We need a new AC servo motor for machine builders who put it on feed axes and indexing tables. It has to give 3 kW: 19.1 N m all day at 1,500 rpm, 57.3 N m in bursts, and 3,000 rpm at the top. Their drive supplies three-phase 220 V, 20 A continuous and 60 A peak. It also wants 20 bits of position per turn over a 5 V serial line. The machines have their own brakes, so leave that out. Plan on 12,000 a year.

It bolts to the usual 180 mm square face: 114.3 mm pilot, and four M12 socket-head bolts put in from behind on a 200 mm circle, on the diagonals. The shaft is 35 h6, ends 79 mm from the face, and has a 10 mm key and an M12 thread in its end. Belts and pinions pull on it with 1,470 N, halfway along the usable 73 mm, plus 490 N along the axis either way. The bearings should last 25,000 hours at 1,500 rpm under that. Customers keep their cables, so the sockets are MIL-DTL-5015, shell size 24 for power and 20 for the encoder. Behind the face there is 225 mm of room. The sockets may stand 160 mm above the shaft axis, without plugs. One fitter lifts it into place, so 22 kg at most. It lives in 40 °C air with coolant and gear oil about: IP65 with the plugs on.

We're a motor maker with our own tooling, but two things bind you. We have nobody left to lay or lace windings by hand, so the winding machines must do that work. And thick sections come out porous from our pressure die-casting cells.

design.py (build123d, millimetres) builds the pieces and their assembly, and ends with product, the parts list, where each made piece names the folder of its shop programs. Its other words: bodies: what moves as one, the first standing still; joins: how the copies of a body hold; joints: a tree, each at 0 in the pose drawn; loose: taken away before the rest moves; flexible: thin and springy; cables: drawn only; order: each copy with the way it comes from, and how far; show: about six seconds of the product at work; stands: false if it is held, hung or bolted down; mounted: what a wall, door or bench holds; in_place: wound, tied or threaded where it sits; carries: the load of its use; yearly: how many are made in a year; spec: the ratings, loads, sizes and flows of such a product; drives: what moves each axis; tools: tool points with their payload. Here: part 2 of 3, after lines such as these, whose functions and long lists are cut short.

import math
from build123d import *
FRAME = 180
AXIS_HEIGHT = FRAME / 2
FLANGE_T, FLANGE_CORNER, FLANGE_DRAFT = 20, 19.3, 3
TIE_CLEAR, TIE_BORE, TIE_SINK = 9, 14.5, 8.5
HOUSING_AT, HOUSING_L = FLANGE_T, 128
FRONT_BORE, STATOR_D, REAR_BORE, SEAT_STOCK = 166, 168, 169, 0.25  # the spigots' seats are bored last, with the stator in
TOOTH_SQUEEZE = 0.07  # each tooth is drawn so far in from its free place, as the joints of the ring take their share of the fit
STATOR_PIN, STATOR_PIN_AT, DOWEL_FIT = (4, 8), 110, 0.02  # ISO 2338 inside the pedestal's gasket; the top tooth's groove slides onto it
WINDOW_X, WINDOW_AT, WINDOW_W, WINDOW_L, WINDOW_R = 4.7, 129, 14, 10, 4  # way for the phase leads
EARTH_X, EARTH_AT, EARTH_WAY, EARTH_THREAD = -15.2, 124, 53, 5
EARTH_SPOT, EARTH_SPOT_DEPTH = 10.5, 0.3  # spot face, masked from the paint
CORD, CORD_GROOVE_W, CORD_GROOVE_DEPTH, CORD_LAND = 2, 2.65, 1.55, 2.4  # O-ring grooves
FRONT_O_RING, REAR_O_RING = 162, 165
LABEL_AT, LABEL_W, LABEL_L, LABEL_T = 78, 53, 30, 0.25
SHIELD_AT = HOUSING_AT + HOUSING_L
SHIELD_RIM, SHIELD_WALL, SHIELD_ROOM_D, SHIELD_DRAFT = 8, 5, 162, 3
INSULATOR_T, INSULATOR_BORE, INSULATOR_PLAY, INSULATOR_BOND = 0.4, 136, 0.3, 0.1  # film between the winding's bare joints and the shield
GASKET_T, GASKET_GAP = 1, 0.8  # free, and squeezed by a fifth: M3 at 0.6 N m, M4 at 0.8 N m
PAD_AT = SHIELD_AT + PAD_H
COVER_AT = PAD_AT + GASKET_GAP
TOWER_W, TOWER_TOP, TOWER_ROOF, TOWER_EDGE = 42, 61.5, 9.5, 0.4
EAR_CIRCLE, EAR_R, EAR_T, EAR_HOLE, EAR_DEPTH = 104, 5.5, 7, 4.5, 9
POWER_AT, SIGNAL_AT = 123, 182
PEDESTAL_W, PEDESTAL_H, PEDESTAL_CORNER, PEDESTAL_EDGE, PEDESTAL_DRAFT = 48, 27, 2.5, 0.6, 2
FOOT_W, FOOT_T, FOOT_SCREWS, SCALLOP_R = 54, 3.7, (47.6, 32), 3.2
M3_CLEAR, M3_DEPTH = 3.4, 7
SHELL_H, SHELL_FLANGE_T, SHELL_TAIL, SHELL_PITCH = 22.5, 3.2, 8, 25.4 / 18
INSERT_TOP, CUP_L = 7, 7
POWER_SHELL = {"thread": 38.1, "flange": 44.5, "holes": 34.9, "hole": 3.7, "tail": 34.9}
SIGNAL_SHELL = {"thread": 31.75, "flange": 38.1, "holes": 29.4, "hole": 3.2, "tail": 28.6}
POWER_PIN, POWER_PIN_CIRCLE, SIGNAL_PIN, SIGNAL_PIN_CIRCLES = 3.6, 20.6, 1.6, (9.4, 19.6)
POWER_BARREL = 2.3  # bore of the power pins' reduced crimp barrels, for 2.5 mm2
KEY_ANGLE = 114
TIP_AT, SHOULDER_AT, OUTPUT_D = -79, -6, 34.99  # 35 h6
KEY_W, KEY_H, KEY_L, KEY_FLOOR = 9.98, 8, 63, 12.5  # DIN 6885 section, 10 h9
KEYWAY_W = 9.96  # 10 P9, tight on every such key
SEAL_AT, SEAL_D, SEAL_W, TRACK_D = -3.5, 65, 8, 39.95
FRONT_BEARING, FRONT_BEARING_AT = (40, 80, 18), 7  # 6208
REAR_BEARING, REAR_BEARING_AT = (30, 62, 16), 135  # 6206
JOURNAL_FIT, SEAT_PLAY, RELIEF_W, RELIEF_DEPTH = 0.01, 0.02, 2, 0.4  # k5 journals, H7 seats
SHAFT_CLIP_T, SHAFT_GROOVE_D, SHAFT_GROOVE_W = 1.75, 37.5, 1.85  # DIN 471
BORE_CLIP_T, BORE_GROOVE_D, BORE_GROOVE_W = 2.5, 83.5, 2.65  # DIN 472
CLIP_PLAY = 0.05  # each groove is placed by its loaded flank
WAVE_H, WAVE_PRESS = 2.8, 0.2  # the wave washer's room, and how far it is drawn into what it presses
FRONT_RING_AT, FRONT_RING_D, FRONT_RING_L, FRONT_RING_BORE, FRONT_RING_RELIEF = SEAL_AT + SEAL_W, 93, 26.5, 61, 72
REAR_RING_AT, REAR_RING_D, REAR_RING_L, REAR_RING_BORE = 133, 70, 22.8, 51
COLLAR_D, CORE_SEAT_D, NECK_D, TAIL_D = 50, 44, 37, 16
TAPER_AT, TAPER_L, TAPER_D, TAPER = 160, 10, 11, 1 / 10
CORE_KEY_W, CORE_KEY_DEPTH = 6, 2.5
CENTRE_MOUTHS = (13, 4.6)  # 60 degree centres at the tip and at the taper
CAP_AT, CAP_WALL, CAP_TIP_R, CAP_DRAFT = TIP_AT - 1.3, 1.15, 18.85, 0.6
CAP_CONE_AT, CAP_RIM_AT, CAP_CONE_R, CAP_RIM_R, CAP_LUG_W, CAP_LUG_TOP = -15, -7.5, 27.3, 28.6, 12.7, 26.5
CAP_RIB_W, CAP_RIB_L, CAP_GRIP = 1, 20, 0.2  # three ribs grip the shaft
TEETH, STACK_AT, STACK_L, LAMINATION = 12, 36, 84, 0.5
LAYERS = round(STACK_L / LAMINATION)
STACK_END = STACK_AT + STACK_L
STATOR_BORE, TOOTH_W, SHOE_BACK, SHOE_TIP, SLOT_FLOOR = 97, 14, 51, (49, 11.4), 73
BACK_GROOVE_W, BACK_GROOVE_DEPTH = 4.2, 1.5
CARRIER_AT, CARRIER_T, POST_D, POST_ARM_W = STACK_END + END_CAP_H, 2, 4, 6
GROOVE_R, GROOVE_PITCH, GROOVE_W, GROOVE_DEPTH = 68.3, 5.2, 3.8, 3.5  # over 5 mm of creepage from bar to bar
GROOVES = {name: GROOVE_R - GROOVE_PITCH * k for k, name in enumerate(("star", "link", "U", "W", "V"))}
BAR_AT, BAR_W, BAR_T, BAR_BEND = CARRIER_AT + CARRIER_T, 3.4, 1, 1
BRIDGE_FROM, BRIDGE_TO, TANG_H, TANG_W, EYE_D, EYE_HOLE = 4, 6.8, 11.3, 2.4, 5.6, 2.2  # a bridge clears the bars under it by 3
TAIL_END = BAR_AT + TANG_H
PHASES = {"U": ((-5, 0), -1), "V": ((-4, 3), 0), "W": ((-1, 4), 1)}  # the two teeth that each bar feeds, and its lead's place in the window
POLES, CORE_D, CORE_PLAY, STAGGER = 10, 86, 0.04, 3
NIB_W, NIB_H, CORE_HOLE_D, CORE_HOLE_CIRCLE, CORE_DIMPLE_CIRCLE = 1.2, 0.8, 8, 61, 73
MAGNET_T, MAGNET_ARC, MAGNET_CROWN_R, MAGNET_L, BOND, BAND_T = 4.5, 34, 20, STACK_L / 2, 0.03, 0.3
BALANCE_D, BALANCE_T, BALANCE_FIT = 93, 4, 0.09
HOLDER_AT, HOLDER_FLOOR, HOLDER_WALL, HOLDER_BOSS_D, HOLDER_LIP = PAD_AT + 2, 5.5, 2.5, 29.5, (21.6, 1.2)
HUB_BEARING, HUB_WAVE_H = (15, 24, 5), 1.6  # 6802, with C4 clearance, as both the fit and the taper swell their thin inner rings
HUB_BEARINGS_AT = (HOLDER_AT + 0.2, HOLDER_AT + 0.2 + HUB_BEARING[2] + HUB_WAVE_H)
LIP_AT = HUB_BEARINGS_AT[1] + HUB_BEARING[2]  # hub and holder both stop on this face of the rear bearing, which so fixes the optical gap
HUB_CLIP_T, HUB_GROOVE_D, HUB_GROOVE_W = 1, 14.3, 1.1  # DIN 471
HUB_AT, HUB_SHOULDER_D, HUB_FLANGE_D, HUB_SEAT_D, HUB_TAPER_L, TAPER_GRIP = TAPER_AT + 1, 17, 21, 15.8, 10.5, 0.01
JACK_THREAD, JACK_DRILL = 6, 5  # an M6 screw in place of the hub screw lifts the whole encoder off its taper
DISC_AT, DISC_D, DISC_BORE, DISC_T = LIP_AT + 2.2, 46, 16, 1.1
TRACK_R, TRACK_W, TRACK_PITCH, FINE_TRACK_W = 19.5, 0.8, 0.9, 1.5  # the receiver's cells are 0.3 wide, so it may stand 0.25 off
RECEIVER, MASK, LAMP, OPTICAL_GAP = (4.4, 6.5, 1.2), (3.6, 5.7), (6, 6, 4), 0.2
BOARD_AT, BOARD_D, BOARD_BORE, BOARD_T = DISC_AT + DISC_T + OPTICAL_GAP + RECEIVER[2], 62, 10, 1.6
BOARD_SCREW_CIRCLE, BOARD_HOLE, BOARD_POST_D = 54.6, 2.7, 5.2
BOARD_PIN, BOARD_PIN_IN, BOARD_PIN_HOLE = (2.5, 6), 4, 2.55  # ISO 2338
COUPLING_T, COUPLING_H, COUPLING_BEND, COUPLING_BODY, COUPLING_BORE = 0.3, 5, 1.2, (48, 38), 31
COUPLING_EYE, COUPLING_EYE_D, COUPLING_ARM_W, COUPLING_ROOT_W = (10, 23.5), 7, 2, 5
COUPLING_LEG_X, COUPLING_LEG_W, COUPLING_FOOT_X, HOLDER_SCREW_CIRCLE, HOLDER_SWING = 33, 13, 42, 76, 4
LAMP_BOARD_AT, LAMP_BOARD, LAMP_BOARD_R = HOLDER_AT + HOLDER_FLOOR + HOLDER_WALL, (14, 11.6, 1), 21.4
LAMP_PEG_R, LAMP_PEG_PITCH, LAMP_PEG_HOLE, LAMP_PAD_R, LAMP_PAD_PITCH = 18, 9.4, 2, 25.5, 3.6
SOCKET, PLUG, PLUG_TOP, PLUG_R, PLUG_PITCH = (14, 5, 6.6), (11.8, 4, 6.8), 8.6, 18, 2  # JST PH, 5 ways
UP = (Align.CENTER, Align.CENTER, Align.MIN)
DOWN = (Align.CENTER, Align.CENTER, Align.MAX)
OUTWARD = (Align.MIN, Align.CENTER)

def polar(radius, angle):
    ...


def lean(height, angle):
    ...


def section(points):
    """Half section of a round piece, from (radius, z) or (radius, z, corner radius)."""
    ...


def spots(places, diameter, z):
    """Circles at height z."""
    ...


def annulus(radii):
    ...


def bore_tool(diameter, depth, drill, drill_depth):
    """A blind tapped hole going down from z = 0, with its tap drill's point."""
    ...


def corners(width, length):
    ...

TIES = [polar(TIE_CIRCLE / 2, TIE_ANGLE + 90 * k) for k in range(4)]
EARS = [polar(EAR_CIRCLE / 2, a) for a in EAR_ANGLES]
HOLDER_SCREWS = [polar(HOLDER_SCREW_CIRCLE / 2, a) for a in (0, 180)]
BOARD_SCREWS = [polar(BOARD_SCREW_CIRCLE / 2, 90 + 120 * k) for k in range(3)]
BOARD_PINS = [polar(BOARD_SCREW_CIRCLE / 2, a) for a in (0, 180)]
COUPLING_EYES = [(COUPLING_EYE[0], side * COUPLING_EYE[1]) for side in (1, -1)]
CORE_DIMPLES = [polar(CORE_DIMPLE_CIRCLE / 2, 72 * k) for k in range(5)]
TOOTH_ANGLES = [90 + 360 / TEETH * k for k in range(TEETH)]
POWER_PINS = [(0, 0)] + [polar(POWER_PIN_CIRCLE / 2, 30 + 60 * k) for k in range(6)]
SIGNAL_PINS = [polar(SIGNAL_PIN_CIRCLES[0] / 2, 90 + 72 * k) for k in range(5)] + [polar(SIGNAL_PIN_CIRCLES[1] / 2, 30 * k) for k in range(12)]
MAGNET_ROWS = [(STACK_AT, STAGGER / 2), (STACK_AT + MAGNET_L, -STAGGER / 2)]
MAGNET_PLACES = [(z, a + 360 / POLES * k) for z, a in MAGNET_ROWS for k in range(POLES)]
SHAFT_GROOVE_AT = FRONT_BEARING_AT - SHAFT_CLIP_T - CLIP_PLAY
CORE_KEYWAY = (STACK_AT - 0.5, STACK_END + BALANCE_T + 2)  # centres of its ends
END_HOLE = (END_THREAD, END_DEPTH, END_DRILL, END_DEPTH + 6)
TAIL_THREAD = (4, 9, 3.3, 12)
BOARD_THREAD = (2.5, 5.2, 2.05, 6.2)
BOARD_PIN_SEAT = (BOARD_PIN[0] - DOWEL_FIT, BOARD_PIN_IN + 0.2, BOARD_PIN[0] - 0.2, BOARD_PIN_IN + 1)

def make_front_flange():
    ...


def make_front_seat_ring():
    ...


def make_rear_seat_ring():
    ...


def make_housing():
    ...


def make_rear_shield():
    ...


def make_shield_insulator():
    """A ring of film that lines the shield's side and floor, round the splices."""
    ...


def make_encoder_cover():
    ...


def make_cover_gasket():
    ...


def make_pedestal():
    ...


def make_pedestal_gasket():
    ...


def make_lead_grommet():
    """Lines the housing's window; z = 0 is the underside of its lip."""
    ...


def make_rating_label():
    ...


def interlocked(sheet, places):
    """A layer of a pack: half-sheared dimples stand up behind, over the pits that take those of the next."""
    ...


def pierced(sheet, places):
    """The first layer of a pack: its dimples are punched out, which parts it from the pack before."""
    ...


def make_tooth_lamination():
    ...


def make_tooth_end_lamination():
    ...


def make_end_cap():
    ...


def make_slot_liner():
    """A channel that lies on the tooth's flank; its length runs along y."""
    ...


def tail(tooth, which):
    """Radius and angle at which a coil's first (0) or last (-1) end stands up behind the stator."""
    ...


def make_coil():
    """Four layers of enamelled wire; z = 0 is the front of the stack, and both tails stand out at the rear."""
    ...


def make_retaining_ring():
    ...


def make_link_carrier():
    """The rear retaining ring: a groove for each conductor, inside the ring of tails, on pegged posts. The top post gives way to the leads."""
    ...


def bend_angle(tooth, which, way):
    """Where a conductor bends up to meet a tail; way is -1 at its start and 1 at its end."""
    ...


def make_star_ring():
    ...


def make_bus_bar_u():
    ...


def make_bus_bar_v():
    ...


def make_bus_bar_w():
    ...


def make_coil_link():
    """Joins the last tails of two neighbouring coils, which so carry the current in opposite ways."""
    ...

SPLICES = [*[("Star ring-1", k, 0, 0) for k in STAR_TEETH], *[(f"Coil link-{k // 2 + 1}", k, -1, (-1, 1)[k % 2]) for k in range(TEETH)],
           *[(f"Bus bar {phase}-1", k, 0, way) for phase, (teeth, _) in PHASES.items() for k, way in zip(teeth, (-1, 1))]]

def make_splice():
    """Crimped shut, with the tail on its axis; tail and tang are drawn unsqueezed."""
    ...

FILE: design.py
# ---------------------------------------------------------------- rotor

def shaft_profile():
    """(radius, station) from the tip to the encoder's taper."""
    out, track, front, rear = OUTPUT_D / 2, TRACK_D / 2, (FRONT_BEARING[0] + JOURNAL_FIT) / 2, (REAR_BEARING[0] + JOURNAL_FIT) / 2
    collar, core, neck = COLLAR_D / 2, CORE_SEAT_D / 2, NECK_D / 2
    groove, collar_at, core_at, core_end = SHAFT_GROOVE_AT, FRONT_BEARING_AT + FRONT_BEARING[2], STACK_AT - BALANCE_T, STACK_END + BALANCE_T + 1
    rear_end = REAR_BEARING_AT + REAR_BEARING[2] + 0.5
    return [(out - 1, TIP_AT), (out, TIP_AT + 1), (out, SHOULDER_AT), (track - 1.2, SHOULDER_AT), (track, SEAL_AT), (track, groove), (SHAFT_GROOVE_D / 2, groove),
            (SHAFT_GROOVE_D / 2, groove + SHAFT_GROOVE_W), (front, groove + SHAFT_GROOVE_W), (front, collar_at), (collar - 0.5, collar_at), (collar, collar_at + 0.5), (collar, core_at),
            (core, core_at), (core, core_end - 1), (core - 0.5, core_end), (neck, core_end), (neck, REAR_BEARING_AT), (rear, REAR_BEARING_AT), (rear, rear_end - 1), (rear - 0.5, rear_end),
            (TAIL_D / 2, rear_end), (TAIL_D / 2, TAPER_AT - 1), (TAPER_D / 2, TAPER_AT - 1), (TAPER_D / 2, TAPER_AT), ((TAPER_D - TAPER * TAPER_L) / 2, TAPER_AT + TAPER_L)]


def shaft_reliefs():
    """(radius, first station) of the grinding relief at each ground shoulder."""
    return [(OUTPUT_D / 2, SHOULDER_AT - RELIEF_W), (FRONT_BEARING[0] / 2, FRONT_BEARING_AT + FRONT_BEARING[2] - RELIEF_W), (CORE_SEAT_D / 2, STACK_AT - BALANCE_T), (REAR_BEARING[0] / 2, REAR_BEARING_AT)]


def make_shaft():
    """Both keyways face +x."""
    with BuildPart() as shaft:
        revolve(section([(0, TIP_AT), *shaft_profile(), (0, TAPER_AT + TAPER_L)]), Axis.Z)
        for r, z in shaft_reliefs():
            revolve(section([(r - RELIEF_DEPTH, z), (r + 0.5, z), (r + 0.5, z + RELIEF_W), (r - RELIEF_DEPTH, z + RELIEF_W)]), Axis.Z, mode=Mode.SUBTRACT)
        with BuildSketch(Plane.YZ.offset(KEY_FLOOR)):
            with Locations((0, TIP_AT)):
                SlotOverall(2 * KEY_L, KEYWAY_W, rotation=90)
        extrude(amount=KEY_H, mode=Mode.SUBTRACT)
        with BuildSketch(Plane.YZ.offset(CORE_SEAT_D / 2 - CORE_KEY_DEPTH)):
            with Locations((0, sum(CORE_KEYWAY) / 2)):
                SlotCenterToCenter(CORE_KEYWAY[1] - CORE_KEYWAY[0], CORE_KEY_W, rotation=90)
        extrude(amount=CORE_KEY_DEPTH + 1, mode=Mode.SUBTRACT)
        with Locations(Location((0, 0, TIP_AT), (180, 0, 0))):
            add(bore_tool(*END_HOLE), mode=Mode.SUBTRACT)
        with Locations((0, 0, TAPER_AT + TAPER_L)):
            add(bore_tool(*TAIL_THREAD), mode=Mode.SUBTRACT)
        for mouth, z, way in zip(CENTRE_MOUTHS, (TIP_AT, TAPER_AT + TAPER_L), (1, -1)):
            revolve(section([(0, z), (mouth / 2, z), (0, z + way * lean(mouth / 2, 60))]), Axis.Z, mode=Mode.SUBTRACT)
    return shaft.part


def rotor_sheet():
    """The poles stand half the stagger off the key tab, so the second of the core's two packs is simply turned over."""
    with BuildPart() as lamination:
        with BuildSketch():
            Circle(CORE_D / 2)
            with PolarLocations(CORE_D / 2, POLES, STAGGER / 2 + 180 / POLES):
                Rectangle(2 * NIB_H, NIB_W)
            with PolarLocations(CORE_HOLE_CIRCLE / 2, POLES, 180 / POLES):
                Circle(CORE_HOLE_D / 2, mode=Mode.SUBTRACT)
            Circle((CORE_SEAT_D + CORE_PLAY) / 2, mode=Mode.SUBTRACT)
            with Locations((CORE_SEAT_D / 2 - CORE_KEY_DEPTH + 0.3, 0)):
                Rectangle(CORE_KEY_DEPTH, CORE_KEY_W - 0.1, align=OUTWARD)
        extrude(amount=LAMINATION)
    return lamination.part


def make_rotor_lamination():
    return interlocked(rotor_sheet(), CORE_DIMPLES)


def make_rotor_end_lamination():
    return pierced(rotor_sheet(), CORE_DIMPLES)


def make_magnet():
    with BuildPart() as magnet:
        with BuildSketch():
            with Locations((CORE_D / 2 + MAGNET_T - MAGNET_CROWN_R, 0)):
                Circle(MAGNET_CROWN_R)
            Polygon((0, 0), polar(CORE_D, -MAGNET_ARC / 2), polar(CORE_D, MAGNET_ARC / 2), align=None, mode=Mode.INTERSECT)
            Circle(CORE_D / 2 + BOND, mode=Mode.SUBTRACT)
        extrude(amount=MAGNET_L)
    return magnet.part


def make_magnet_band():
    """Glass tape drawn tight over the crowns of one row."""
    with BuildPart() as band:
        for grown, mode in ((MAGNET_CROWN_R + BAND_T, Mode.ADD), (MAGNET_CROWN_R, Mode.SUBTRACT)):
            with BuildSketch():
                RegularPolygon(CORE_D / 2 + MAGNET_T - MAGNET_CROWN_R, POLES)
                offset(amount=grown)
            extrude(amount=MAGNET_L, mode=mode)
    return band.part


def make_balance_ring():
    bore, rim = (CORE_SEAT_D - BALANCE_FIT) / 2, BALANCE_D / 2
    with BuildPart() as ring:
        revolve(section([(bore + 0.4, 0), (rim, 0), (rim, BALANCE_T), (bore, BALANCE_T), (bore, 0.8)]), Axis.Z)
    return ring.part


def make_key():
    """One round end; z = 0 is the square end, x = 0 the keyway's floor."""
    with BuildPart() as key:
        with BuildSketch(Plane.YZ):
            SlotOverall(2 * KEY_L, KEY_W, rotation=90)
        extrude(amount=KEY_H)
        split(bisect_by=Plane.XY)
        chamfer(key.faces().sort_by(Axis.X)[0].edges() + key.faces().sort_by(Axis.X)[-1].edges(), 0.4)
    return key.part


def cap_body(inset):
    """The shaft cap's outside (0) or its hollow (the wall); z = 0 is its closed end, the lug lies along +x."""
    cone, rim = CAP_CONE_AT - CAP_AT + 0.6 * inset, CAP_RIM_AT - CAP_AT + 0.6 * inset
    end = TIP_AT - CAP_AT if inset else 0
    mouth = [(CAP_CONE_R - inset, rim + 2), (0, rim + 2)] if inset else [(CAP_RIM_R, rim), (CAP_RIM_R, rim + CAP_WALL), (0, rim + CAP_WALL)]
    with BuildPart() as body:
        revolve(section([(0, end), (CAP_TIP_R - inset, end, 0.8), (CAP_TIP_R - inset + lean(cone, CAP_DRAFT), cone), (CAP_CONE_R - inset - 0.05, rim), *mouth]), Axis.Z)
        with BuildSketch(Plane.XY.offset(end)):
            RectangleRounded(CAP_LUG_TOP - inset, CAP_LUG_W - 2 * inset, 0.9 - inset / 2, align=OUTWARD)
        extrude(amount=rim - end + (2 if inset else 0), taper=-CAP_DRAFT)
    return body.part


def make_shaft_cap():
    with BuildPart() as cap:
        add(cap_body(0))
        add(cap_body(CAP_WALL), mode=Mode.SUBTRACT)
        with BuildSketch(Plane.XY.offset(TIP_AT - CAP_AT)):
            with PolarLocations(OUTPUT_D / 2 - CAP_GRIP, 3, 60):
                Rectangle(CAP_WALL + CAP_GRIP, CAP_RIB_W, align=OUTWARD)
        extrude(amount=CAP_RIB_L, taper=CAP_DRAFT)
        Cone(6, 5.6, 0.2, align=UP, mode=Mode.SUBTRACT)  # dimple in the closed end
        Cone(1, 1.2, 0.2, align=UP)  # and the gate's pip in it
    return cap.part


# ---------------------------------------------------------------- encoder

def hub_profile():
    """(radius, z) from the taper's mouth: lead-in, circlip groove, journal, shoulder, flange, disc seat; and taper, jacking thread."""
    journal, groove, shoulder = (HUB_BEARING[0] + JOURNAL_FIT) / 2, HUB_BEARINGS_AT[0] - HUB_CLIP_T - CLIP_PLAY - HUB_AT, LIP_AT - HUB_AT
    disc, top, mouth = DISC_AT - HUB_AT, DISC_AT + DISC_T - HUB_AT, (TAPER_D - TAPER * (HUB_AT - TAPER_AT) - TAPER_GRIP) / 2
    outside = [(journal - 0.3, 0), (journal, 0.5), (journal, groove), (HUB_GROOVE_D / 2, groove), (HUB_GROOVE_D / 2, groove + HUB_GROOVE_W), (journal, groove + HUB_GROOVE_W), (journal, shoulder),
               (HUB_SHOULDER_D / 2, shoulder), (HUB_SHOULDER_D / 2, shoulder + 0.5), (HUB_FLANGE_D / 2, shoulder + 0.5), (HUB_FLANGE_D / 2, disc), (HUB_SEAT_D / 2, disc), (HUB_SEAT_D / 2, top)]
    inside = [(mouth + 0.3, 0), (mouth - TAPER * 0.15, 0.3), (mouth - TAPER * HUB_TAPER_L / 2, HUB_TAPER_L), (JACK_THREAD / 2, HUB_TAPER_L), (JACK_THREAD / 2, top)]
    return outside, inside


def make_encoder_hub():
    outside, inside = hub_profile()
    with BuildPart() as hub:
        revolve(section(outside + inside[::-1]), Axis.Z)
    return hub.part


def make_code_disc():
    """From the inside: three commutation tracks, the index, the fine track."""
    inner = TRACK_R - (4 * TRACK_PITCH + FINE_TRACK_W) / 2
    tracks = [inner + TRACK_W / 2 + TRACK_PITCH * k for k in range(4)]
    with BuildPart() as disc:
        extrude(annulus((DISC_BORE / 2, DISC_D / 2)), amount=DISC_T)
        with BuildSketch(Plane.XY.offset(DISC_T)):
            for phase, r in enumerate(tracks[:3]):  # a mark for each pair of poles
                for pair in range(POLES // 2):
                    SlotArc(Edge.make_circle(r, start_angle=72 * pair + 24 * phase, end_angle=72 * pair + 24 * phase + 36), TRACK_W)
            with Locations((tracks[3], 0)):  # once a turn
                Rectangle(TRACK_W, TRACK_W / 2)
            with PolarLocations(inner + 4 * TRACK_PITCH + FINE_TRACK_W / 2, 64):  # the fine track has 1024 lines, and all marks are chrome
                Rectangle(FINE_TRACK_W, 1)
        extrude(amount=-0.1, mode=Mode.SUBTRACT)
    return disc.part


def holder_bore():
    """From the front: lead-in, seat of both bearings, lip."""
    seat, lip = (HUB_BEARING[1] + SEAT_PLAY) / 2, LIP_AT - HOLDER_AT
    return [(seat + 0.3, 0), (seat, 0.5), (seat, lip), (HOLDER_LIP[0] / 2, lip), (HOLDER_LIP[0] / 2, lip + HOLDER_LIP[1])]


def holder_blank(stock=0):
    """A cup round a bearing boss: lamp on its floor, board on its rim and posts, two feet for the coupling."""
    r, boss, floor, rim = BOARD_D / 2, HOLDER_BOSS_D / 2, HOLDER_FLOOR + HOLDER_WALL, BOARD_AT - HOLDER_AT + stock
    end, foot = holder_bore()[-1][1], PAD_AT + COUPLING_H - HOLDER_AT - stock
    with BuildPart() as holder:
        revolve(section([(0, 0), (boss - lean(HOLDER_FLOOR, 2.5), 0), (boss, HOLDER_FLOOR, 0.8), (r, HOLDER_FLOOR), (r - lean(rim - HOLDER_FLOOR, 2), rim),
                         (r - HOLDER_WALL + lean(rim - floor, 3.5), rim), (r - HOLDER_WALL, floor, 0.6), (boss, floor, 0.6), (boss - lean(end - floor, 4), end), (0, end)]), Axis.Z)
        extrude(spots(BOARD_SCREWS + BOARD_PINS, BOARD_POST_D + 1, floor), amount=rim - floor, taper=3.5)
        extrude(spots(COUPLING_EYES, COUPLING_EYE_D + 0.5, HOLDER_FLOOR), amount=foot - HOLDER_FLOOR, taper=5)
        extrude(spots([(side * LAMP_PEG_PITCH / 2, -LAMP_PEG_R) for side in (1, -1)], LAMP_PEG_HOLE - 0.1, floor), amount=1.6, taper=5)
        with BuildSketch(Plane.XY.offset(floor)):  # window under the lamp board's solder joints
            with Locations((0, -LAMP_PAD_R)):
                SlotCenterToCenter(LAMP_PAD_PITCH, 4.4)
        extrude(amount=-HOLDER_WALL, taper=6, mode=Mode.SUBTRACT)
        (seat, lip), (way, _) = holder_bore()[2:4]  # the bearing bore is cored, with stock to bore out
        revolve(section([(0, 0), (seat - 0.5, 0), (seat - 0.5 - lean(lip - 0.5, 2), lip - 0.5), (way - 0.4, lip - 0.5), (way - 0.5, end), (0, end)]), Axis.Z, mode=Mode.SUBTRACT)
    return holder.part


def make_encoder_holder():
    rim = BOARD_AT - HOLDER_AT
    with BuildPart() as holder:
        add(holder_blank())
        revolve(section([(0, 0), *holder_bore(), (0, holder_bore()[-1][1])]), Axis.Z, mode=Mode.SUBTRACT)
        extrude(spots(COUPLING_EYES, 3, 0), amount=HOLDER_FLOOR + HOLDER_WALL, mode=Mode.SUBTRACT)
        for places, hole in ((BOARD_SCREWS, BOARD_THREAD), (BOARD_PINS, BOARD_PIN_SEAT)):
            with Locations(*[(x, y, rim) for x, y in places]):
                add(bore_tool(*hole), mode=Mode.SUBTRACT)
    return holder.part


def coupling_plate():
    """The flat middle of the coupling: a stiff ring, and two slender arms that end in eyes."""
    edge = COUPLING_EYE[1] + COUPLING_ARM_W / 2
    with BuildSketch() as sketch:
        Rectangle(*COUPLING_BODY)
        with Locations((-COUPLING_BODY[0] / 2, 0)):
            Rectangle(COUPLING_ROOT_W, 2 * edge, align=OUTWARD)
        with Locations(*COUPLING_EYES):
            Rectangle(COUPLING_EYE[0] + COUPLING_BODY[0] / 2, COUPLING_ARM_W, align=(Align.MAX, Align.CENTER))
            Circle(COUPLING_EYE_D / 2)
        Rectangle(2 * (COUPLING_LEG_X - COUPLING_T - COUPLING_BEND), COUPLING_LEG_W)
        fillet(sketch.vertices().filter_by(lambda v: abs(v.X) < COUPLING_BODY[0] / 2 + 1 and v.X != COUPLING_EYE[0] + COUPLING_EYE_D / 2), 1)
        Circle(COUPLING_BORE / 2, mode=Mode.SUBTRACT)
        with Locations(*COUPLING_EYES):
            Circle(PLAIN_WASHERS[3][0] / 2, mode=Mode.SUBTRACT)
    return sketch.sketch


def coupling_foot():
    """The foot on +x, with the slot in which the zero angle is set."""
    start = COUPLING_LEG_X + COUPLING_BEND
    with BuildSketch() as sketch:
        with Locations((start, 0)):
            Rectangle(COUPLING_FOOT_X - start, COUPLING_LEG_W, align=OUTWARD)
        fillet(sketch.vertices().group_by(Axis.X)[-1], 2)
        SlotArc(Edge.make_circle(HOLDER_SCREW_CIRCLE / 2, start_angle=-HOLDER_SWING, end_angle=HOLDER_SWING), M3_CLEAR, mode=Mode.SUBTRACT)
    return sketch.sketch


def make_encoder_coupling():
    """Stiff in turning; its legs give along x, its arms along y and z. z = 0 is the underside of the plate."""
    t, r, x, low = COUPLING_T, COUPLING_BEND, COUPLING_LEG_X, COUPLING_T - COUPLING_H
    with BuildPart() as leg:
        with BuildSketch(Plane.XZ):
            with BuildLine():
                for inner, outer, rise in ((x - t, r, 0), (x, r + t, t)):
                    top = JernArc((x - t - r, rise), (1, 0), outer, -90)
                    Line(top @ 1, (inner, low + t + r))
                    JernArc((inner, low + t + r), (0, -1), 2 * r + t - outer, 90)
                Line((x - t - r, 0), (x - t - r, t))
                Line((x + r, low), (x + r, low + t))
            make_face()
        extrude(amount=COUPLING_LEG_W / 2, both=True)
        extrude(Pos(0, 0, low) * coupling_foot(), amount=t)
    with BuildPart() as coupling:
        extrude(coupling_plate(), amount=t)
        with PolarLocations(0, 2):
            add(leg.part)
    return coupling.part


def make_encoder_board():
    with BuildPart() as board:
        extrude(annulus((BOARD_BORE / 2, BOARD_D / 2)), amount=BOARD_T)
        extrude(spots(BOARD_SCREWS, BOARD_HOLE, 0), amount=BOARD_T, mode=Mode.SUBTRACT)
        extrude(spots(BOARD_PINS, BOARD_PIN_HOLE, 0), amount=BOARD_T, mode=Mode.SUBTRACT)
    return board.part


def make_lamp_board():
    with BuildPart() as board:
        with BuildSketch():
            RectangleRounded(*LAMP_BOARD[:2], 2)
            with Locations(*[(side * LAMP_PEG_PITCH / 2, LAMP_BOARD_R - LAMP_PEG_R) for side in (1, -1)]):
                Circle(LAMP_PEG_HOLE / 2, mode=Mode.SUBTRACT)
        extrude(amount=LAMP_BOARD[2])
    return board.part


def make_light_receiver():
    with BuildPart() as chip:
        Box(*RECEIVER, align=DOWN)
        with Locations((0, 0, -RECEIVER[2])):
            Box(*MASK, 0.02, align=UP, mode=Mode.SUBTRACT)  # window with the fixed mask
    return chip.part


def make_lamp():
    with BuildPart() as lamp:
        revolve(section([(0, 0), (LAMP[0] / 2 - 0.1, 0), (LAMP[0] / 2 - 0.1, LAMP[2], 2.6), (0, LAMP[2])]), Axis.Z)  # lens
        Box(*LAMP[:2], 1.2, align=UP)
    return lamp.part


def make_harness_plug():
    with BuildPart() as plug:
        Box(*PLUG, align=UP)
        with Locations((0, PLUG[1] / 2, 0)):
            Box(5, SOCKET[1] - PLUG[1], PLUG[2], align=UP)  # key
        extrude(spots([(PLUG_PITCH * k, 0) for k in range(-2, 3)], 1.3, PLUG[2]), amount=-2, mode=Mode.SUBTRACT)
    return plug.part


def make_harness_socket():
    floor = PLUG_TOP - PLUG[2]
    with BuildPart() as socket:
        Box(*SOCKET, align=UP)
        with Locations((0, 0, floor)):
            Box(PLUG[0] - 0.04, PLUG[1] - 0.04, SOCKET[2], align=UP, mode=Mode.SUBTRACT)
            Box(5.2, SOCKET[1], SOCKET[2], align=(Align.CENTER, Align.MIN, Align.MIN), mode=Mode.SUBTRACT)  # way for the key
    return socket.part


# ---------------------------------------------------------------- bought parts

def receptacle_shell(size):
    r, bore, tail_r = size["thread"] / 2, size["tail"] / 2 - 1.2, size["tail"] / 2
    crests = [SHELL_H - 1 - SHELL_PITCH * k for k in range(10)][::-1]
    thread = [p for z in crests for p in ((r - 0.7, z - SHELL_PITCH / 2), (r, z - 0.1), (r, z + 0.1))]
    with BuildPart() as shell:
        with BuildSketch():
            RectangleRounded(size["flange"], size["flange"], 3)
            Circle(bore, mode=Mode.SUBTRACT)
            with Locations(*corners(size["holes"], size["holes"])):
                Circle(size["hole"] / 2, mode=Mode.SUBTRACT)
        extrude(amount=SHELL_FLANGE_T)
        revolve(section([(bore, -SHELL_TAIL), (tail_r, -SHELL_TAIL), (tail_r, 1), (r, 1), (r, crests[0] - SHELL_PITCH), *thread, (r - 0.8, SHELL_H), (bore + 0.5, SHELL_H), (bore, SHELL_H - 0.5)]), Axis.Z)
        with Locations((0, bore - 0.4, INSERT_TOP)):
            Box(2.4, 2, SHELL_H - INSERT_TOP - 2, align=UP)  # polarising key
    return shell.part


def receptacle_insert(size, pins, pin):
    with BuildPart() as insert:
        extrude(spots([(0, 0)], size["tail"] - 2.4, -SHELL_TAIL), amount=SHELL_TAIL + INSERT_TOP)
        extrude(spots(pins, pin, -SHELL_TAIL), amount=SHELL_TAIL + INSERT_TOP, mode=Mode.SUBTRACT)
    return insert.part


def contact(pin, barrel):
    r, cup, end = pin / 2, pin / 2 + 0.6, -SHELL_TAIL - CUP_L
    with BuildPart() as part:
        revolve(section([(0, SHELL_H - 4), (r, SHELL_H - 4, 0.9 * r), (r, -SHELL_TAIL), (cup, -SHELL_TAIL), (cup, end), (barrel / 2, end), (barrel / 2, end + 4), (0, end + 4)]), Axis.Z)
    return part.part


def flange_gasket(size):
    with BuildPart() as gasket:
        with BuildSketch():
            RectangleRounded(size["flange"], size["flange"], 3)
            Circle(size["tail"] / 2 + 0.2, mode=Mode.SUBTRACT)
            with Locations(*corners(size["holes"], size["holes"])):
                Circle(M3_CLEAR / 2, mode=Mode.SUBTRACT)
        extrude(amount=GASKET_T)
    return gasket.part


def bearing_inner(bore, outside, width):
    """The inner ring; its nine balls ride with it, without their cage."""
    r, land = bore / 2, bore / 2 + 0.16 * (outside - bore)
    edge = min(1, width / 16)
    with BuildPart() as ring:
        revolve(section([(r, 0, edge), (land, 0), (land, width), (r, width, edge)]), Axis.Z)
        with Locations((0, 0, width / 2)):
            with PolarLocations((bore + outside) / 4, 9, 20):
                Sphere(0.15 * (outside - bore))
    return ring.part


def bearing_outer(bore, outside, width):
    """The outer ring with both seals."""
    r, land, lip = outside / 2, outside / 2 - 0.15 * (outside - bore), bore / 2 + 0.16 * (outside - bore) + 0.05
    edge = min(1, width / 16)
    seal = [(land, 1.6 * edge), (lip, 1.6 * edge), (lip, 0.6 * edge), (land, 0.6 * edge), (land, 0)]
    with BuildPart() as ring:
        revolve(section([(r, 0, edge), (r, width, edge), *[(x, width - z) for x, z in seal[::-1]], *seal]), Axis.Z)
        with Locations((0, 0, width / 2)):
            Torus((bore + outside) / 4, 0.15 * (outside - bore) + 0.03, mode=Mode.SUBTRACT)  # raceway
    return ring.part


def make_lip_seal():
    """z = 0 is its closed back; the sprung lip faces out of the motor, toward the driven machine's oil."""
    r, h, w = FRONT_BEARING[0] / 2, (SEAL_D - FRONT_BEARING[0]) / 2, SEAL_W
    case = [(0.93, 0), (1, 0.1), (1, 0.9), (0.93, 1), (0.76, 1), (0.72, 0.95), (0.72, 0.28)]
    lip = [(0.3, 0.28), (0.25, 0.42), (0.3, 0.56), (0.4, 0.6), (0.4, 0.88), (0.3, 0.95), (0.23, 0.95), (-0.02, 0.72), (0.19, 0.3), (0.19, 0.18), (0, 0.1), (0, 0.04), (0.22, 0)]
    with BuildPart() as seal:
        revolve(section([(r + a * h, b * w) for a, b in case] + [(r + a * w, b * w) for a, b in lip]), Axis.Z)
    return seal.part


def shaft_circlip(groove, thick, lug, band, gap, wide, hole):
    """DIN 471."""
    inner, across = groove / 2, (gap + wide) / 2
    with BuildPart() as ring:
        with BuildSketch():
            with Locations((0, 0.2 * band)):
                Circle(inner + 0.8 * band)
            with Locations((-across, -0.6 * inner), (across, -0.6 * inner)):
                Rectangle(wide, inner + lug, align=(Align.CENTER, Align.MAX))
            Circle(inner + lug, mode=Mode.INTERSECT)
            Circle(inner, mode=Mode.SUBTRACT)
            Rectangle(gap, inner + 2 * lug, align=(Align.CENTER, Align.MAX), mode=Mode.SUBTRACT)
            with Locations(*[(side * across, -math.sqrt((inner + lug - hole) ** 2 - across**2)) for side in (1, -1)]):
                Circle(hole / 2, mode=Mode.SUBTRACT)
        extrude(amount=thick)
    return ring.part


def make_shaft_circlip():
    return shaft_circlip(SHAFT_GROOVE_D, SHAFT_CLIP_T, lug=6, band=4.4, gap=5.6, wide=5, hole=2.5)


def make_hub_circlip():
    return shaft_circlip(HUB_GROOVE_D, HUB_CLIP_T, lug=3.6, band=2.2, gap=3.3, wide=3.4, hole=1.7)


def make_bore_circlip():
    outer, lug, band, gap, hole = BORE_GROOVE_D / 2, 8.5, 7, 10, 3
    reach = outer - lug + hole
    turn = math.degrees(math.asin((gap / 2 + hole) / reach))
    with BuildPart() as ring:
        with BuildSketch():
            Circle(outer + band)
            with Locations((0, -0.2 * band)):
                Circle(outer - 0.8 * band, mode=Mode.SUBTRACT)
            with Locations(*[Location(polar(outer, side * turn - 90), side * turn) for side in (1, -1)]):
                Rectangle(2 * hole + 1, 2 * lug)
            Circle(outer, mode=Mode.INTERSECT)
            Rectangle(gap, 2 * outer, align=(Align.CENTER, Align.MAX), mode=Mode.SUBTRACT)
            with Locations(*[polar(reach, side * turn - 90) for side in (1, -1)]):
                Circle(hole / 2, mode=Mode.SUBTRACT)
        extrude(amount=BORE_CLIP_T)
    return ring.part


def wave_washer(outside, bore, thick, room):
    wave = (room + WAVE_PRESS - thick) / 2
    rims = [Edge.make_spline([(*polar(d / 2, a), wave + wave * math.cos(math.radians(3 * a))) for a in range(0, 360, 10)], periodic=True) for d in (bore, outside)]
    with BuildPart() as washer:
        extrude(Face.make_surface_from_curves(*rims), amount=thick, dir=(0, 0, 1))
    return washer.part


def make_wave_washer():
    return wave_washer(61.6, 52.3, 0.7, WAVE_H)


def make_hub_spring():
    return wave_washer(23.6, 21.4, 0.2, HUB_WAVE_H)


def o_ring(bore):
    with BuildPart() as ring:
        Torus((bore + CORD) / 2, CORD / 2)
    return ring.part


LUG_PALM, LUG_T, LUG_TUBE, LUG_REACH, LUG_BARREL = 8.5, 1.7, 4.2, 15.75, 7
LOCK_WASHERS = {5: (8.8, 1.6), 8: (12.7, 2)}  # DIN 7980: outside, thickness
TOOTHED_WASHERS = {3: (3.2, 6, 0.4), 4: (4.3, 8, 0.5), 5: (5.3, 10, 0.6)}  # DIN 6798 A: bore, outside, thickness when tight
PLAIN_WASHERS = {3: (3.2, 7, 0.5), 4: (4.3, 9, 0.8)}  # ISO 7089


def make_earth_lug():
    with BuildPart() as lug:
        with BuildSketch():
            Circle(LUG_PALM / 2)
            Rectangle(LUG_REACH - LUG_BARREL + 1, LUG_TUBE - 0.4, align=OUTWARD)
            Circle(5.3 / 2, mode=Mode.SUBTRACT)
        extrude(amount=LUG_T)
        for diameter, mode in ((LUG_TUBE, Mode.ADD), (2.5, Mode.SUBTRACT)):
            with BuildSketch(Plane.YZ.offset(LUG_REACH)):
                with Locations((0, LUG_TUBE / 2 + 0.02)):
                    Circle(diameter / 2)
            extrude(amount=-LUG_BARREL, mode=mode)
    return lug.part


def lock_washer(size):
    outside, thick = LOCK_WASHERS[size]
    with BuildPart() as washer:
        extrude(annulus((outside / 2 - thick, outside / 2)), amount=thick)
        with Locations(Location((outside / 2, 0, thick / 2), (30, 0, 0))):
            Box(outside / 2, 0.3, 4 * thick, mode=Mode.SUBTRACT)
    return washer.part


def washer(bore, outside, thick, teeth=0):
    with BuildPart() as ring:
        extrude(annulus((bore / 2, outside / 2)), amount=thick)
        if teeth:
            with PolarLocations(outside / 2, teeth):
                Box(outside / 5, thick / 2, thick, align=UP, mode=Mode.SUBTRACT)
    return ring.part


def cap_screw(d, length):
    """ISO 4762."""
    head, socket = {3: (5.5, 2.5), 4: (7, 3), 8: (13, 6)}[d]
    with BuildPart() as screw:
        revolve(section([(0, -length), (0.4 * d, -length), (d / 2, 0.1 * d - length), (d / 2, 0), (head / 2, 0), (head / 2, 0.9 * d), (head / 2 - 0.08 * d, d), (0, d)]), Axis.Z)
        with BuildSketch(Plane.XY.offset(d)):
            RegularPolygon(socket / 2, 6, major_radius=False)
        extrude(amount=-0.55 * d, mode=Mode.SUBTRACT)
    return screw.part


def pan_screw(d, length):
    """ISO 7045."""
    head, height = {2.5: (5, 2.1), 3: (5.6, 2.4), 4: (8, 3.1), 5: (9.5, 3.7)}[d]
    with BuildPart() as screw:
        revolve(section([(0, -length), (0.38 * d, -length), (d / 2, 0.12 * d - length), (d / 2, 0), (head / 2, 0), (head / 2, height, 0.6 * height), (0, height)]), Axis.Z)
        with BuildSketch(Plane.XY.offset(height)):
            Rectangle(0.5 * head, 0.12 * head)
            Rectangle(0.12 * head, 0.5 * head)
        extrude(amount=-0.55 * height, mode=Mode.SUBTRACT)
    return screw.part


def dowel(d, length):
    """ISO 2338."""
    with BuildPart() as pin:
        Cylinder(d / 2, length, align=UP)
        chamfer(pin.edges().filter_by(GeomType.CIRCLE), d / 10)
    return pin.part


# ---------------------------------------------------------------- places

MOTOR = Plane(origin=(0, 0, AXIS_HEIGHT), x_dir=(-1, 0, 0), z_dir=(0, 1, 0)).location
OVER = Rot(180, 0, 0)  # turns a piece end for end about its x
PEDESTAL_TOP = FRAME / 2 + GASKET_GAP + PEDESTAL_H
POWER_FACE, SIGNAL_FACE = PEDESTAL_TOP + GASKET_GAP, TOWER_TOP + GASKET_GAP
SQUEEZE = (GASKET_T - GASKET_GAP) / 2
LUG_FACE = FRAME / 2 - EARTH_SPOT_DEPTH + TOOTHED_WASHERS[5][2]
CORE_PACKS = [Location((0, 0, STACK_AT)), Location((0, 0, STACK_END)) * OVER]  # their end layers meet in the middle


def on_axis(station, angle=0, x=0, y=0):
    return MOTOR * Location((x, y, station), (0, 0, angle))


def on_tooth(station, angle):
    return on_axis(station, angle) * Pos(-TOOTH_SQUEEZE, 0)


def on_rotor(station, angle=0):
    return on_axis(station, KEY_ANGLE + angle)


def on_top(station, height, x=0, y=0):
    """Standing upright at that height above the axis; its y points to the front."""
    return MOTOR * Location((x, height, station - y), (-90, 0, 0))


if __name__ == "__main__":
    tooth_layer, tooth_end, rotor_layer, rotor_end = make_tooth_lamination(), make_tooth_end_lamination(), make_rotor_lamination(), make_rotor_end_lamination()
    end_cap, liner, coil, link, magnet, band, balance_ring = make_end_cap(), make_slot_liner(), make_coil(), make_coil_link(), make_magnet(), make_magnet_band(), make_balance_ring()
    tie_screw, tie_washer, foot_screw, cover_screw = cap_screw(8, 25), lock_washer(8), cap_screw(3, 10), pan_screw(4, 16)
    shell_screw, holder_screw, board_screw, power_pin, signal_pin = pan_screw(3, 10), pan_screw(3, 6), pan_screw(2.5, 6), contact(POWER_PIN, POWER_BARREL), contact(SIGNAL_PIN, SIGNAL_PIN)
    small_washer, cover_washer, holder_washer = washer(*TOOTHED_WASHERS[3], 9), washer(*TOOTHED_WASHERS[4], 11), washer(*PLAIN_WASHERS[3])
    hub_inner, hub_outer, board_pin, coupling_screw = bearing_inner(*HUB_BEARING), bearing_outer(*HUB_BEARING), dowel(*BOARD_PIN), pan_screw(3, 5)
    splice = make_splice()
    assembly = Compound(children=[
        on_axis(HOUSING_AT) * make_housing(),  # Housing-1
        on_axis(0) * make_front_flange(),  # Front flange-1

        on_axis(FRONT_RING_AT) * make_front_seat_ring(),  # Front seat ring-1
        on_axis(SHIELD_AT) * make_rear_shield(),  # Rear shield-1
        on_axis(REAR_RING_AT) * make_rear_seat_ring(),  # Rear seat ring-1
        on_axis(SHIELD_AT - INSULATOR_BOND) * make_shield_insulator(),  # Shield insulator-1
        on_axis(FLANGE_T + CORD_LAND + CORD_GROOVE_W / 2) * o_ring(FRONT_O_RING),  # Front O-ring-1
        on_axis(SHIELD_AT - CORD_LAND - CORD_GROOVE_W / 2) * o_ring(REAR_O_RING),  # Rear O-ring-1
        *[on_axis(TIE_SINK, 0, x, y) * OVER * tie_screw for x, y in TIES],  # Frame screw
        *[on_axis(SHIELD_AT + SHIELD_RIM + LOCK_WASHERS[8][1], 0, x, y) * tie_screw for x, y in TIES],  # Frame screw
        *[on_axis(SHIELD_AT + SHIELD_RIM, 0, x, y) * tie_washer for x, y in TIES],  # Frame washer
        on_top(LABEL_AT, FRAME / 2) * make_rating_label(),  # Rating label-1

        *[on_tooth(STACK_AT + LAMINATION * k, a) * tooth_layer for a in TOOTH_ANGLES for k in range(LAYERS - 1)],  # Tooth lamination
        *[on_tooth(STACK_END - LAMINATION, a) * tooth_end for a in TOOTH_ANGLES],  # Tooth end lamination
        *[on_tooth(STACK_AT, a) * OVER * end_cap for a in TOOTH_ANGLES],  # End cap
        *[on_tooth(STACK_END, a) * end_cap for a in TOOTH_ANGLES],  # End cap
        *[on_tooth(STACK_AT + STACK_L / 2, a) * Location((SHOE_BACK, side * TOOTH_W / 2, 0), (-90 * side, 0, 0)) * liner for side in (1, -1) for a in TOOTH_ANGLES],  # Slot liner
        *[on_tooth(STACK_AT, a) * coil for a in TOOTH_ANGLES],  # Coil
        on_axis(STACK_AT) * make_retaining_ring(),  # Retaining ring-1
        on_axis(CARRIER_AT) * make_link_carrier(),  # Link carrier-1
        on_axis(BAR_AT) * make_star_ring(),  # Star ring-1
        *[on_axis(BAR_AT, 360 / TEETH * k) * link for k in range(0, TEETH, 2)],  # Coil link
        on_axis(BAR_AT) * make_bus_bar_u(),  # Bus bar U-1
        on_axis(BAR_AT) * make_bus_bar_v(),  # Bus bar V-1
        on_axis(BAR_AT) * make_bus_bar_w(),  # Bus bar W-1
        *[on_axis(TAIL_END, bend_angle(k, which, way) + 90 * (way - 1), *polar(*tail(k, which))) * splice for _, k, which, way in SPLICES],  # Splice
        on_top(STATOR_PIN_AT, STATOR_D / 2 - BACK_GROOVE_DEPTH + 0.2) * dowel(*STATOR_PIN),  # Stator pin-1

        on_rotor(0) * make_shaft(),  # Shaft-1
        on_rotor(TIP_AT) * Pos(KEY_FLOOR, 0) * make_key(),  # Key-1
        on_rotor(CAP_AT) * make_shaft_cap(),  # Shaft cap-1
        *[on_rotor(0) * pack * Pos(0, 0, LAMINATION * k) * rotor_layer for pack in CORE_PACKS for k in range(LAYERS // 2 - 1)],  # Rotor lamination
        *[on_rotor(0) * pack * Pos(0, 0, STACK_L / 2 - LAMINATION) * rotor_end for pack in CORE_PACKS],  # Rotor end lamination
        *[on_rotor(z, a) * magnet for z, a in MAGNET_PLACES],  # Magnet
        *[on_rotor(z, a) * band for z, a in MAGNET_ROWS],  # Magnet band
        *[on_rotor(z) * balance_ring for z in (STACK_AT - BALANCE_T, STACK_END)],  # Balance ring
        on_rotor(FRONT_BEARING_AT) * bearing_inner(*FRONT_BEARING),  # Front bearing inner-1
        on_axis(FRONT_BEARING_AT) * bearing_outer(*FRONT_BEARING),  # Front bearing outer-1
        on_rotor(REAR_BEARING_AT) * bearing_inner(*REAR_BEARING),  # Rear bearing inner-1
        on_axis(REAR_BEARING_AT) * bearing_outer(*REAR_BEARING),  # Rear bearing outer-1
        on_rotor(FRONT_BEARING_AT - SHAFT_CLIP_T) * make_shaft_circlip(),  # Shaft circlip-1
        on_axis(FRONT_BEARING_AT + FRONT_BEARING[2]) * make_bore_circlip(),  # Bore circlip-1
        on_axis(REAR_BEARING_AT + REAR_BEARING[2] - WAVE_PRESS / 2) * make_wave_washer(),  # Wave washer-1
        on_axis(SEAL_AT + SEAL_W) * OVER * make_lip_seal(),  # Lip seal-1

        on_top(WINDOW_AT, FRAME / 2, WINDOW_X) * make_lead_grommet(),  # Lead grommet-1
        on_top(EARTH_AT, FRAME / 2 - EARTH_SPOT_DEPTH, EARTH_X) * washer(*TOOTHED_WASHERS[5], 11),  # Earth contact washer-1
        on_top(EARTH_AT, LUG_FACE, EARTH_X) * Rot(0, 0, EARTH_WAY) * make_earth_lug(),  # Earth lug-1
        on_top(EARTH_AT, LUG_FACE + LUG_T, EARTH_X) * lock_washer(5),  # Earth washer-1
        on_top(EARTH_AT, LUG_FACE + LUG_T + LOCK_WASHERS[5][1], EARTH_X) * pan_screw(5, 10),  # Earth screw-1
        on_top(POWER_AT, FRAME / 2 - SQUEEZE) * make_pedestal_gasket(),  # Pedestal gasket-1
        on_top(POWER_AT, FRAME / 2 + GASKET_GAP) * make_pedestal(),  # Pedestal-1
        *[on_top(POWER_AT, FRAME / 2 + GASKET_GAP + FOOT_T, x, y) * small_washer for x, y in corners(*FOOT_SCREWS)],  # Toothed washer
        *[on_top(POWER_AT, FRAME / 2 + GASKET_GAP + FOOT_T + TOOTHED_WASHERS[3][2], x, y) * foot_screw for x, y in corners(*FOOT_SCREWS)],  # Pedestal screw
        on_top(POWER_AT, PEDESTAL_TOP - SQUEEZE) * flange_gasket(POWER_SHELL),  # Power gasket-1
        on_top(POWER_AT, POWER_FACE) * receptacle_shell(POWER_SHELL),  # Power receptacle-1
        on_top(POWER_AT, POWER_FACE) * receptacle_insert(POWER_SHELL, POWER_PINS, POWER_PIN),  # Power insert-1
        *[on_top(POWER_AT, POWER_FACE, x, y) * power_pin for x, y in POWER_PINS],  # Power contact
        *[on_top(POWER_AT, POWER_FACE + SHELL_FLANGE_T, x, y) * small_washer for x, y in corners(POWER_SHELL["holes"], POWER_SHELL["holes"])],  # Toothed washer
        *[on_top(POWER_AT, POWER_FACE + SHELL_FLANGE_T + TOOTHED_WASHERS[3][2], x, y) * shell_screw for x, y in corners(POWER_SHELL["holes"], POWER_SHELL["holes"])],  # Receptacle screw

        on_axis(HOLDER_AT) * make_encoder_holder(),  # Encoder holder-1
        on_axis(PAD_AT + COUPLING_H - COUPLING_T) * make_encoder_coupling(),  # Encoder coupling-1
        *[on_axis(PAD_AT + COUPLING_H - COUPLING_T, 0, x, y) * OVER * coupling_screw for x, y in COUPLING_EYES],  # Coupling screw
        *[on_axis(PAD_AT + COUPLING_T, 0, x, y) * holder_washer for x, y in HOLDER_SCREWS],  # Holder washer
        *[on_axis(PAD_AT + COUPLING_T + PLAIN_WASHERS[3][2], 0, x, y) * holder_screw for x, y in HOLDER_SCREWS],  # Holder screw
        *[on_rotor(station) * hub_inner for station in HUB_BEARINGS_AT],  # Hub bearing inner
        *[on_axis(station) * hub_outer for station in HUB_BEARINGS_AT],  # Hub bearing outer
        on_axis(HUB_BEARINGS_AT[0] + HUB_BEARING[2] - WAVE_PRESS / 2) * make_hub_spring(),  # Hub spring-1
        on_rotor(HUB_BEARINGS_AT[0] - HUB_CLIP_T) * make_hub_circlip(),  # Hub circlip-1
        on_axis(LAMP_BOARD_AT, 0, 0, -LAMP_BOARD_R) * make_lamp_board(),  # Lamp board-1
        on_axis(LAMP_BOARD_AT + LAMP_BOARD[2], 0, 0, -TRACK_R) * make_lamp(),  # Lamp-1
        on_rotor(HUB_AT) * make_encoder_hub(),  # Encoder hub-1
        on_rotor(DISC_AT) * make_code_disc(),  # Code disc-1
        on_rotor(DISC_AT + DISC_T) * washer(*PLAIN_WASHERS[4]),  # Hub washer-1
        on_rotor(DISC_AT + DISC_T + PLAIN_WASHERS[4][2]) * cap_screw(4, 16),  # Hub screw-1
        *[on_axis(BOARD_AT - BOARD_PIN_IN, 0, x, y) * board_pin for x, y in BOARD_PINS],  # Board pin
        on_axis(BOARD_AT) * make_encoder_board(),  # Encoder board-1
        on_axis(BOARD_AT, 0, 0, -TRACK_R) * make_light_receiver(),  # Light receiver-1
        on_axis(BOARD_AT + BOARD_T, 0, 0, PLUG_R) * make_harness_socket(),  # Harness socket-1
        on_axis(BOARD_AT + BOARD_T + PLUG_TOP - PLUG[2], 0, 0, PLUG_R) * make_harness_plug(),  # Harness plug-1
        *[on_axis(BOARD_AT + BOARD_T, 0, x, y) * board_screw for x, y in BOARD_SCREWS],  # Board screw
        on_axis(PAD_AT - SQUEEZE) * make_cover_gasket(),  # Cover gasket-1
        on_axis(COVER_AT) * make_encoder_cover(),  # Encoder cover-1
        *[on_axis(COVER_AT + EAR_T, 0, x, y) * cover_washer for x, y in EARS],  # Cover washer
        *[on_axis(COVER_AT + EAR_T + TOOTHED_WASHERS[4][2], 0, x, y) * cover_screw for x, y in EARS],  # Cover screw
        on_top(SIGNAL_AT, TOWER_TOP - SQUEEZE) * flange_gasket(SIGNAL_SHELL),  # Signal gasket-1
        on_top(SIGNAL_AT, SIGNAL_FACE) * receptacle_shell(SIGNAL_SHELL),  # Signal receptacle-1
        on_top(SIGNAL_AT, SIGNAL_FACE) * receptacle_insert(SIGNAL_SHELL, SIGNAL_PINS, SIGNAL_PIN),  # Signal insert-1
        *[on_top(SIGNAL_AT, SIGNAL_FACE, x, y) * signal_pin for x, y in SIGNAL_PINS],  # Signal contact
        *[on_top(SIGNAL_AT, SIGNAL_FACE + SHELL_FLANGE_T, x, y) * small_washer for x, y in corners(SIGNAL_SHELL["holes"], SIGNAL_SHELL["holes"])],  # Toothed washer
        *[on_top(SIGNAL_AT, SIGNAL_FACE + SHELL_FLANGE_T + TOOTHED_WASHERS[3][2], x, y) * shell_screw for x, y in corners(SIGNAL_SHELL["holes"], SIGNAL_SHELL["holes"])],  # Receptacle screw
    ])


# ---------------------------------------------------------------- product

FRONT, REAR, ABOVE = [0, -1, 0], [0, 1, 0], [0, 0, 1]
BLACK, GREY = "#141515 paint", "#41443c paint"
POWER_UNIT = "sealed box receptacle MS3102 24-10P, 7 snap-in crimp pins of size 8 with reduced barrels for 2.5 mm2, 46 A, 700 V"
SIGNAL_UNIT = "sealed box receptacle MS3102 20-29P, 17 pins, 13 A"
FRONT_UNIT = "ball bearing 6208-2RZ C3, 40 x 80 x 18"
REAR_UNIT = "ball bearing 6206-2RZ C3, 30 x 62 x 16"
HUB_UNIT = "ball bearing 6802-2Z P5 C4, 15 x 24 x 5"
LEAD_D, LEAD_PITCH, LEAD_BEND, SIGNAL_D, HARNESS_BEND, HARNESS_LOOP = 2.5, 2.6, 7.5, 1.1, 5, 12
# A loop of slack in the pedestal lets the receptacle stand clear of it while the pins are pushed in; earth is the longest.
# Each lead's pin, and its way (across, forward, above the housing)
LEAD_WAYS = {"U": (5, [(-1.5, -1, 9), (-4, 8, 8.5), (4.5, 14.5, 3.5), (16.5, -5, 2.5), (6, -11.5, 3.5)]),
             "V": (0, [(-2, -6, 10.5), (-11, 4.5, 12), (6, 18.5, 12), (11.5, 11.5, 6), (4.5, 2, 5)]),
             "W": (6, [(6.5, 1, 10.5), (-6.5, 11, 10), (-11.5, 9, 10), (-11, -10.5, 7), (2, -10, 3)]),
             "earth": (1, [(2.5, 17, 6.5), (13.5, -2, 13), (1, -16, 10), (-9.5, -3.5, 5.5), (0, 5, 2.5)])}


def copies(piece, count, first=1):
    return [f"{piece}-{k}" for k in range(first, first + count)]


def put(names, way=None, travel=40):
    names = [names] if isinstance(names, str) else names
    return {"put": names, "from": way, "travel": travel} if way else {"put": names}


def point(x, y, station):
    return [-x, station, AXIS_HEIGHT + y]


def heading(x, y, z):
    return [-x, z, y]


def made(piece, material, finish, **more):
    return {piece: {"folder": piece.lower().replace(" ", "_"), "material": material, "finish": finish, **more}}


def female(d, pitch, start, way, depth):
    return {"male": False, "d": d, "pitch": pitch, "from": list(start), "to": [s + w * depth for s, w in zip(start, way)]}


def pack(part, k, layers):
    """The layers of the k-th tooth or rotor pack, as the die stacks them: the pierced one first."""
    return [f"{part} end lamination-{k + 1}", *copies(f"{part} lamination", layers - 1, k * (layers - 1) + 1)[::-1]]


def stacked(layers, way):
    """These steps are strokes of the stamping die, which pushes out whole packs."""
    return [put(layers[0]), *[put(layer, way, 5) for layer in layers[1:]]]


def tooth_steps(k):
    side = polar(1, TOOTH_ANGLES[k] + 90)
    return [put(f"@tooth pack {k + 1}"), put(f"End cap-{k + 1}", FRONT, 10), put(f"End cap-{k + 1 + TEETH}", REAR, 10),
            put(f"Slot liner-{k + 1}", heading(*side, 0), 25), put(f"Slot liner-{k + 1 + TEETH}", heading(-side[0], -side[1], 0), 25),
            {"put": [f"Coil-{k + 1}"], "in_place": "wound"}]


def tooth_joins(k):
    """Caps, liners, coil and both rings are bonded by the impregnating resin. The pegs only locate."""
    layers, front, rear = TOOTH_PACKS[k], f"End cap-{k + 1}", f"End cap-{k + 1 + TEETH}"
    return [[front, layers[-1], "glue"], [rear, layers[0], "glue"], [f"Slot liner-{k + 1}", front, "glue"], [f"Slot liner-{k + 1 + TEETH}", front, "glue"],
            [f"Coil-{k + 1}", f"Slot liner-{k + 1}", "glue"], ["Retaining ring-1", layers[-1], "glue"], ["Link carrier-1", rear, "glue"]]


def power_lead(name, start, start_way):
    """Through its slack to its pin; the start is given like the way."""
    pin, way = LEAD_WAYS[name]
    barrel = (*POWER_PINS[pin], POWER_FACE - SHELL_TAIL - CUP_L - FRAME / 2)
    lead = Edge.make_spline([Vector(p) for p in (start, *way, barrel)], tangents=[Vector(start_way), Vector(0, 0, 1)], scale=False)
    return [["frame", point(p.X, FRAME / 2 + p.Z, POWER_AT - p.Y), heading(t.X, t.Z, -t.Y)] for p, t in ((lead @ (k / 16), lead % (k / 16)) for k in range(17))]


def phase_lead(phase):
    """Soldered into its bar's eye before the bar is laid in; laced along the groove to the top, then led forward past the spigot and out through the grommet."""
    (teeth, place), r, level = PHASES[phase], GROOVES[phase], BAR_AT + BRIDGE_TO
    fed, lane, turn = min(teeth, key=abs), WINDOW_X + place * LEAD_PITCH, GROOVE_R + GROOVE_PITCH / 2
    way = 1 if fed == teeth[1] else -1
    eye = bend_angle(fed, 0, way) + way * math.degrees(BAR_BEND / r)
    leaves = math.degrees(math.acos((lane - way * LEAD_BEND) / (r + LEAD_BEND)))
    steps = math.ceil(abs(eye - leaves) / 20) if abs(eye - leaves) > 2 else 0
    groove = [["frame", point(*polar(r, a), level), heading(*polar(way, a - 90), 0)] for a in [eye, *[eye + (leaves - eye) * (k + 1) / steps for k in range(steps)]]]
    out = [(polar(r + LEAD_BEND, leaves)[1], level, ABOVE), (turn, level, ABOVE), (turn + LEAD_BEND, level - LEAD_BEND, FRONT), (turn + 2 * LEAD_BEND, level - 2 * LEAD_BEND, ABOVE)]
    return [*groove, *[["frame", point(lane, y, station), direction] for y, station, direction in out], *power_lead(phase, (lane, POWER_AT - level + 2 * LEAD_BEND, 0), (0, 0, 1))]


def earth_lead():
    x, y = polar(LUG_REACH, EARTH_WAY)
    return power_lead("earth", (EARTH_X + x, POWER_AT - EARTH_AT + y, LUG_FACE - FRAME / 2 + LUG_TUBE / 2), (*polar(1, EARTH_WAY), 0))


def signal_lead(place, pin):
    """From the plug down, round a loop that lets the cover come off, and up to a solder cup."""
    (x, y), across, below = SIGNAL_PINS[pin], place * PLUG_PITCH, [0, 0, -1]
    plug_top = BOARD_AT + BOARD_T + PLUG_TOP
    loop = [(across, PLUG_R - HARNESS_BEND, below), (across, 0, below), (HARNESS_LOOP, across - HARNESS_LOOP, heading(1, 0, 0)), (2 * HARNESS_LOOP - across, 0, ABOVE), (2 * HARNESS_LOOP - across, PLUG_R, ABOVE)]
    return [["frame", point(across, PLUG_R, plug_top), REAR], *[["frame", point(u, v, plug_top + HARNESS_BEND), way] for u, v, way in loop],
            ["frame", point(x, SIGNAL_FACE - SHELL_TAIL - CUP_L, SIGNAL_AT - y), ABOVE]]


def lamp_lead(side):
    """Stands up from the lamp board, and is soldered into the encoder board from behind; both come off with the encoder."""
    return [["frame", point(side * LAMP_PAD_PITCH / 2, -LAMP_PAD_R, station), REAR] for station in (LAMP_BOARD_AT + LAMP_BOARD[2], BOARD_AT)]


TOOTH_PACKS = [pack("Tooth", k, LAYERS) for k in range(TEETH)]
ROTOR_PACKS = [pack("Rotor", k, LAYERS // 2) for k in range(2)]
CORE = [*ROTOR_PACKS[0], *ROTOR_PACKS[1]]
MAGNETS = copies("Magnet", 2 * POLES)
CONDUCTORS = ["Star ring-1", *copies("Coil link", TEETH // 2), *[f"Bus bar {phase}-1" for phase in GROOVES if phase in PHASES]]
HUB_BEARINGS = [[f"Hub bearing inner-{k}", f"Hub bearing outer-{k}"] for k in (1, 2)]

product = {
    "name": "AC servo motor, 180 mm flange, 3 kW",
    "yearly": 12000,
    "pieces": {
        **made("Housing", "aluminium 6063-T6", GREY),
        **made("Front flange", "aluminium A356", "aluminium", inside=BLACK),  # bright where turned; rim and pilot are painted
        **made("Rear shield", "aluminium A356", GREY),
        **made("Encoder cover", "aluminium A356", BLACK),
        **made("Pedestal", "aluminium A356", BLACK),
        **made("Front seat ring", "mild steel S235", "bright steel"),
        **made("Rear seat ring", "mild steel S235", "bright steel"),
        **made("Cover gasket", "rubber NBR", "black rubber"),
        **made("Pedestal gasket", "rubber NBR", "black rubber"),
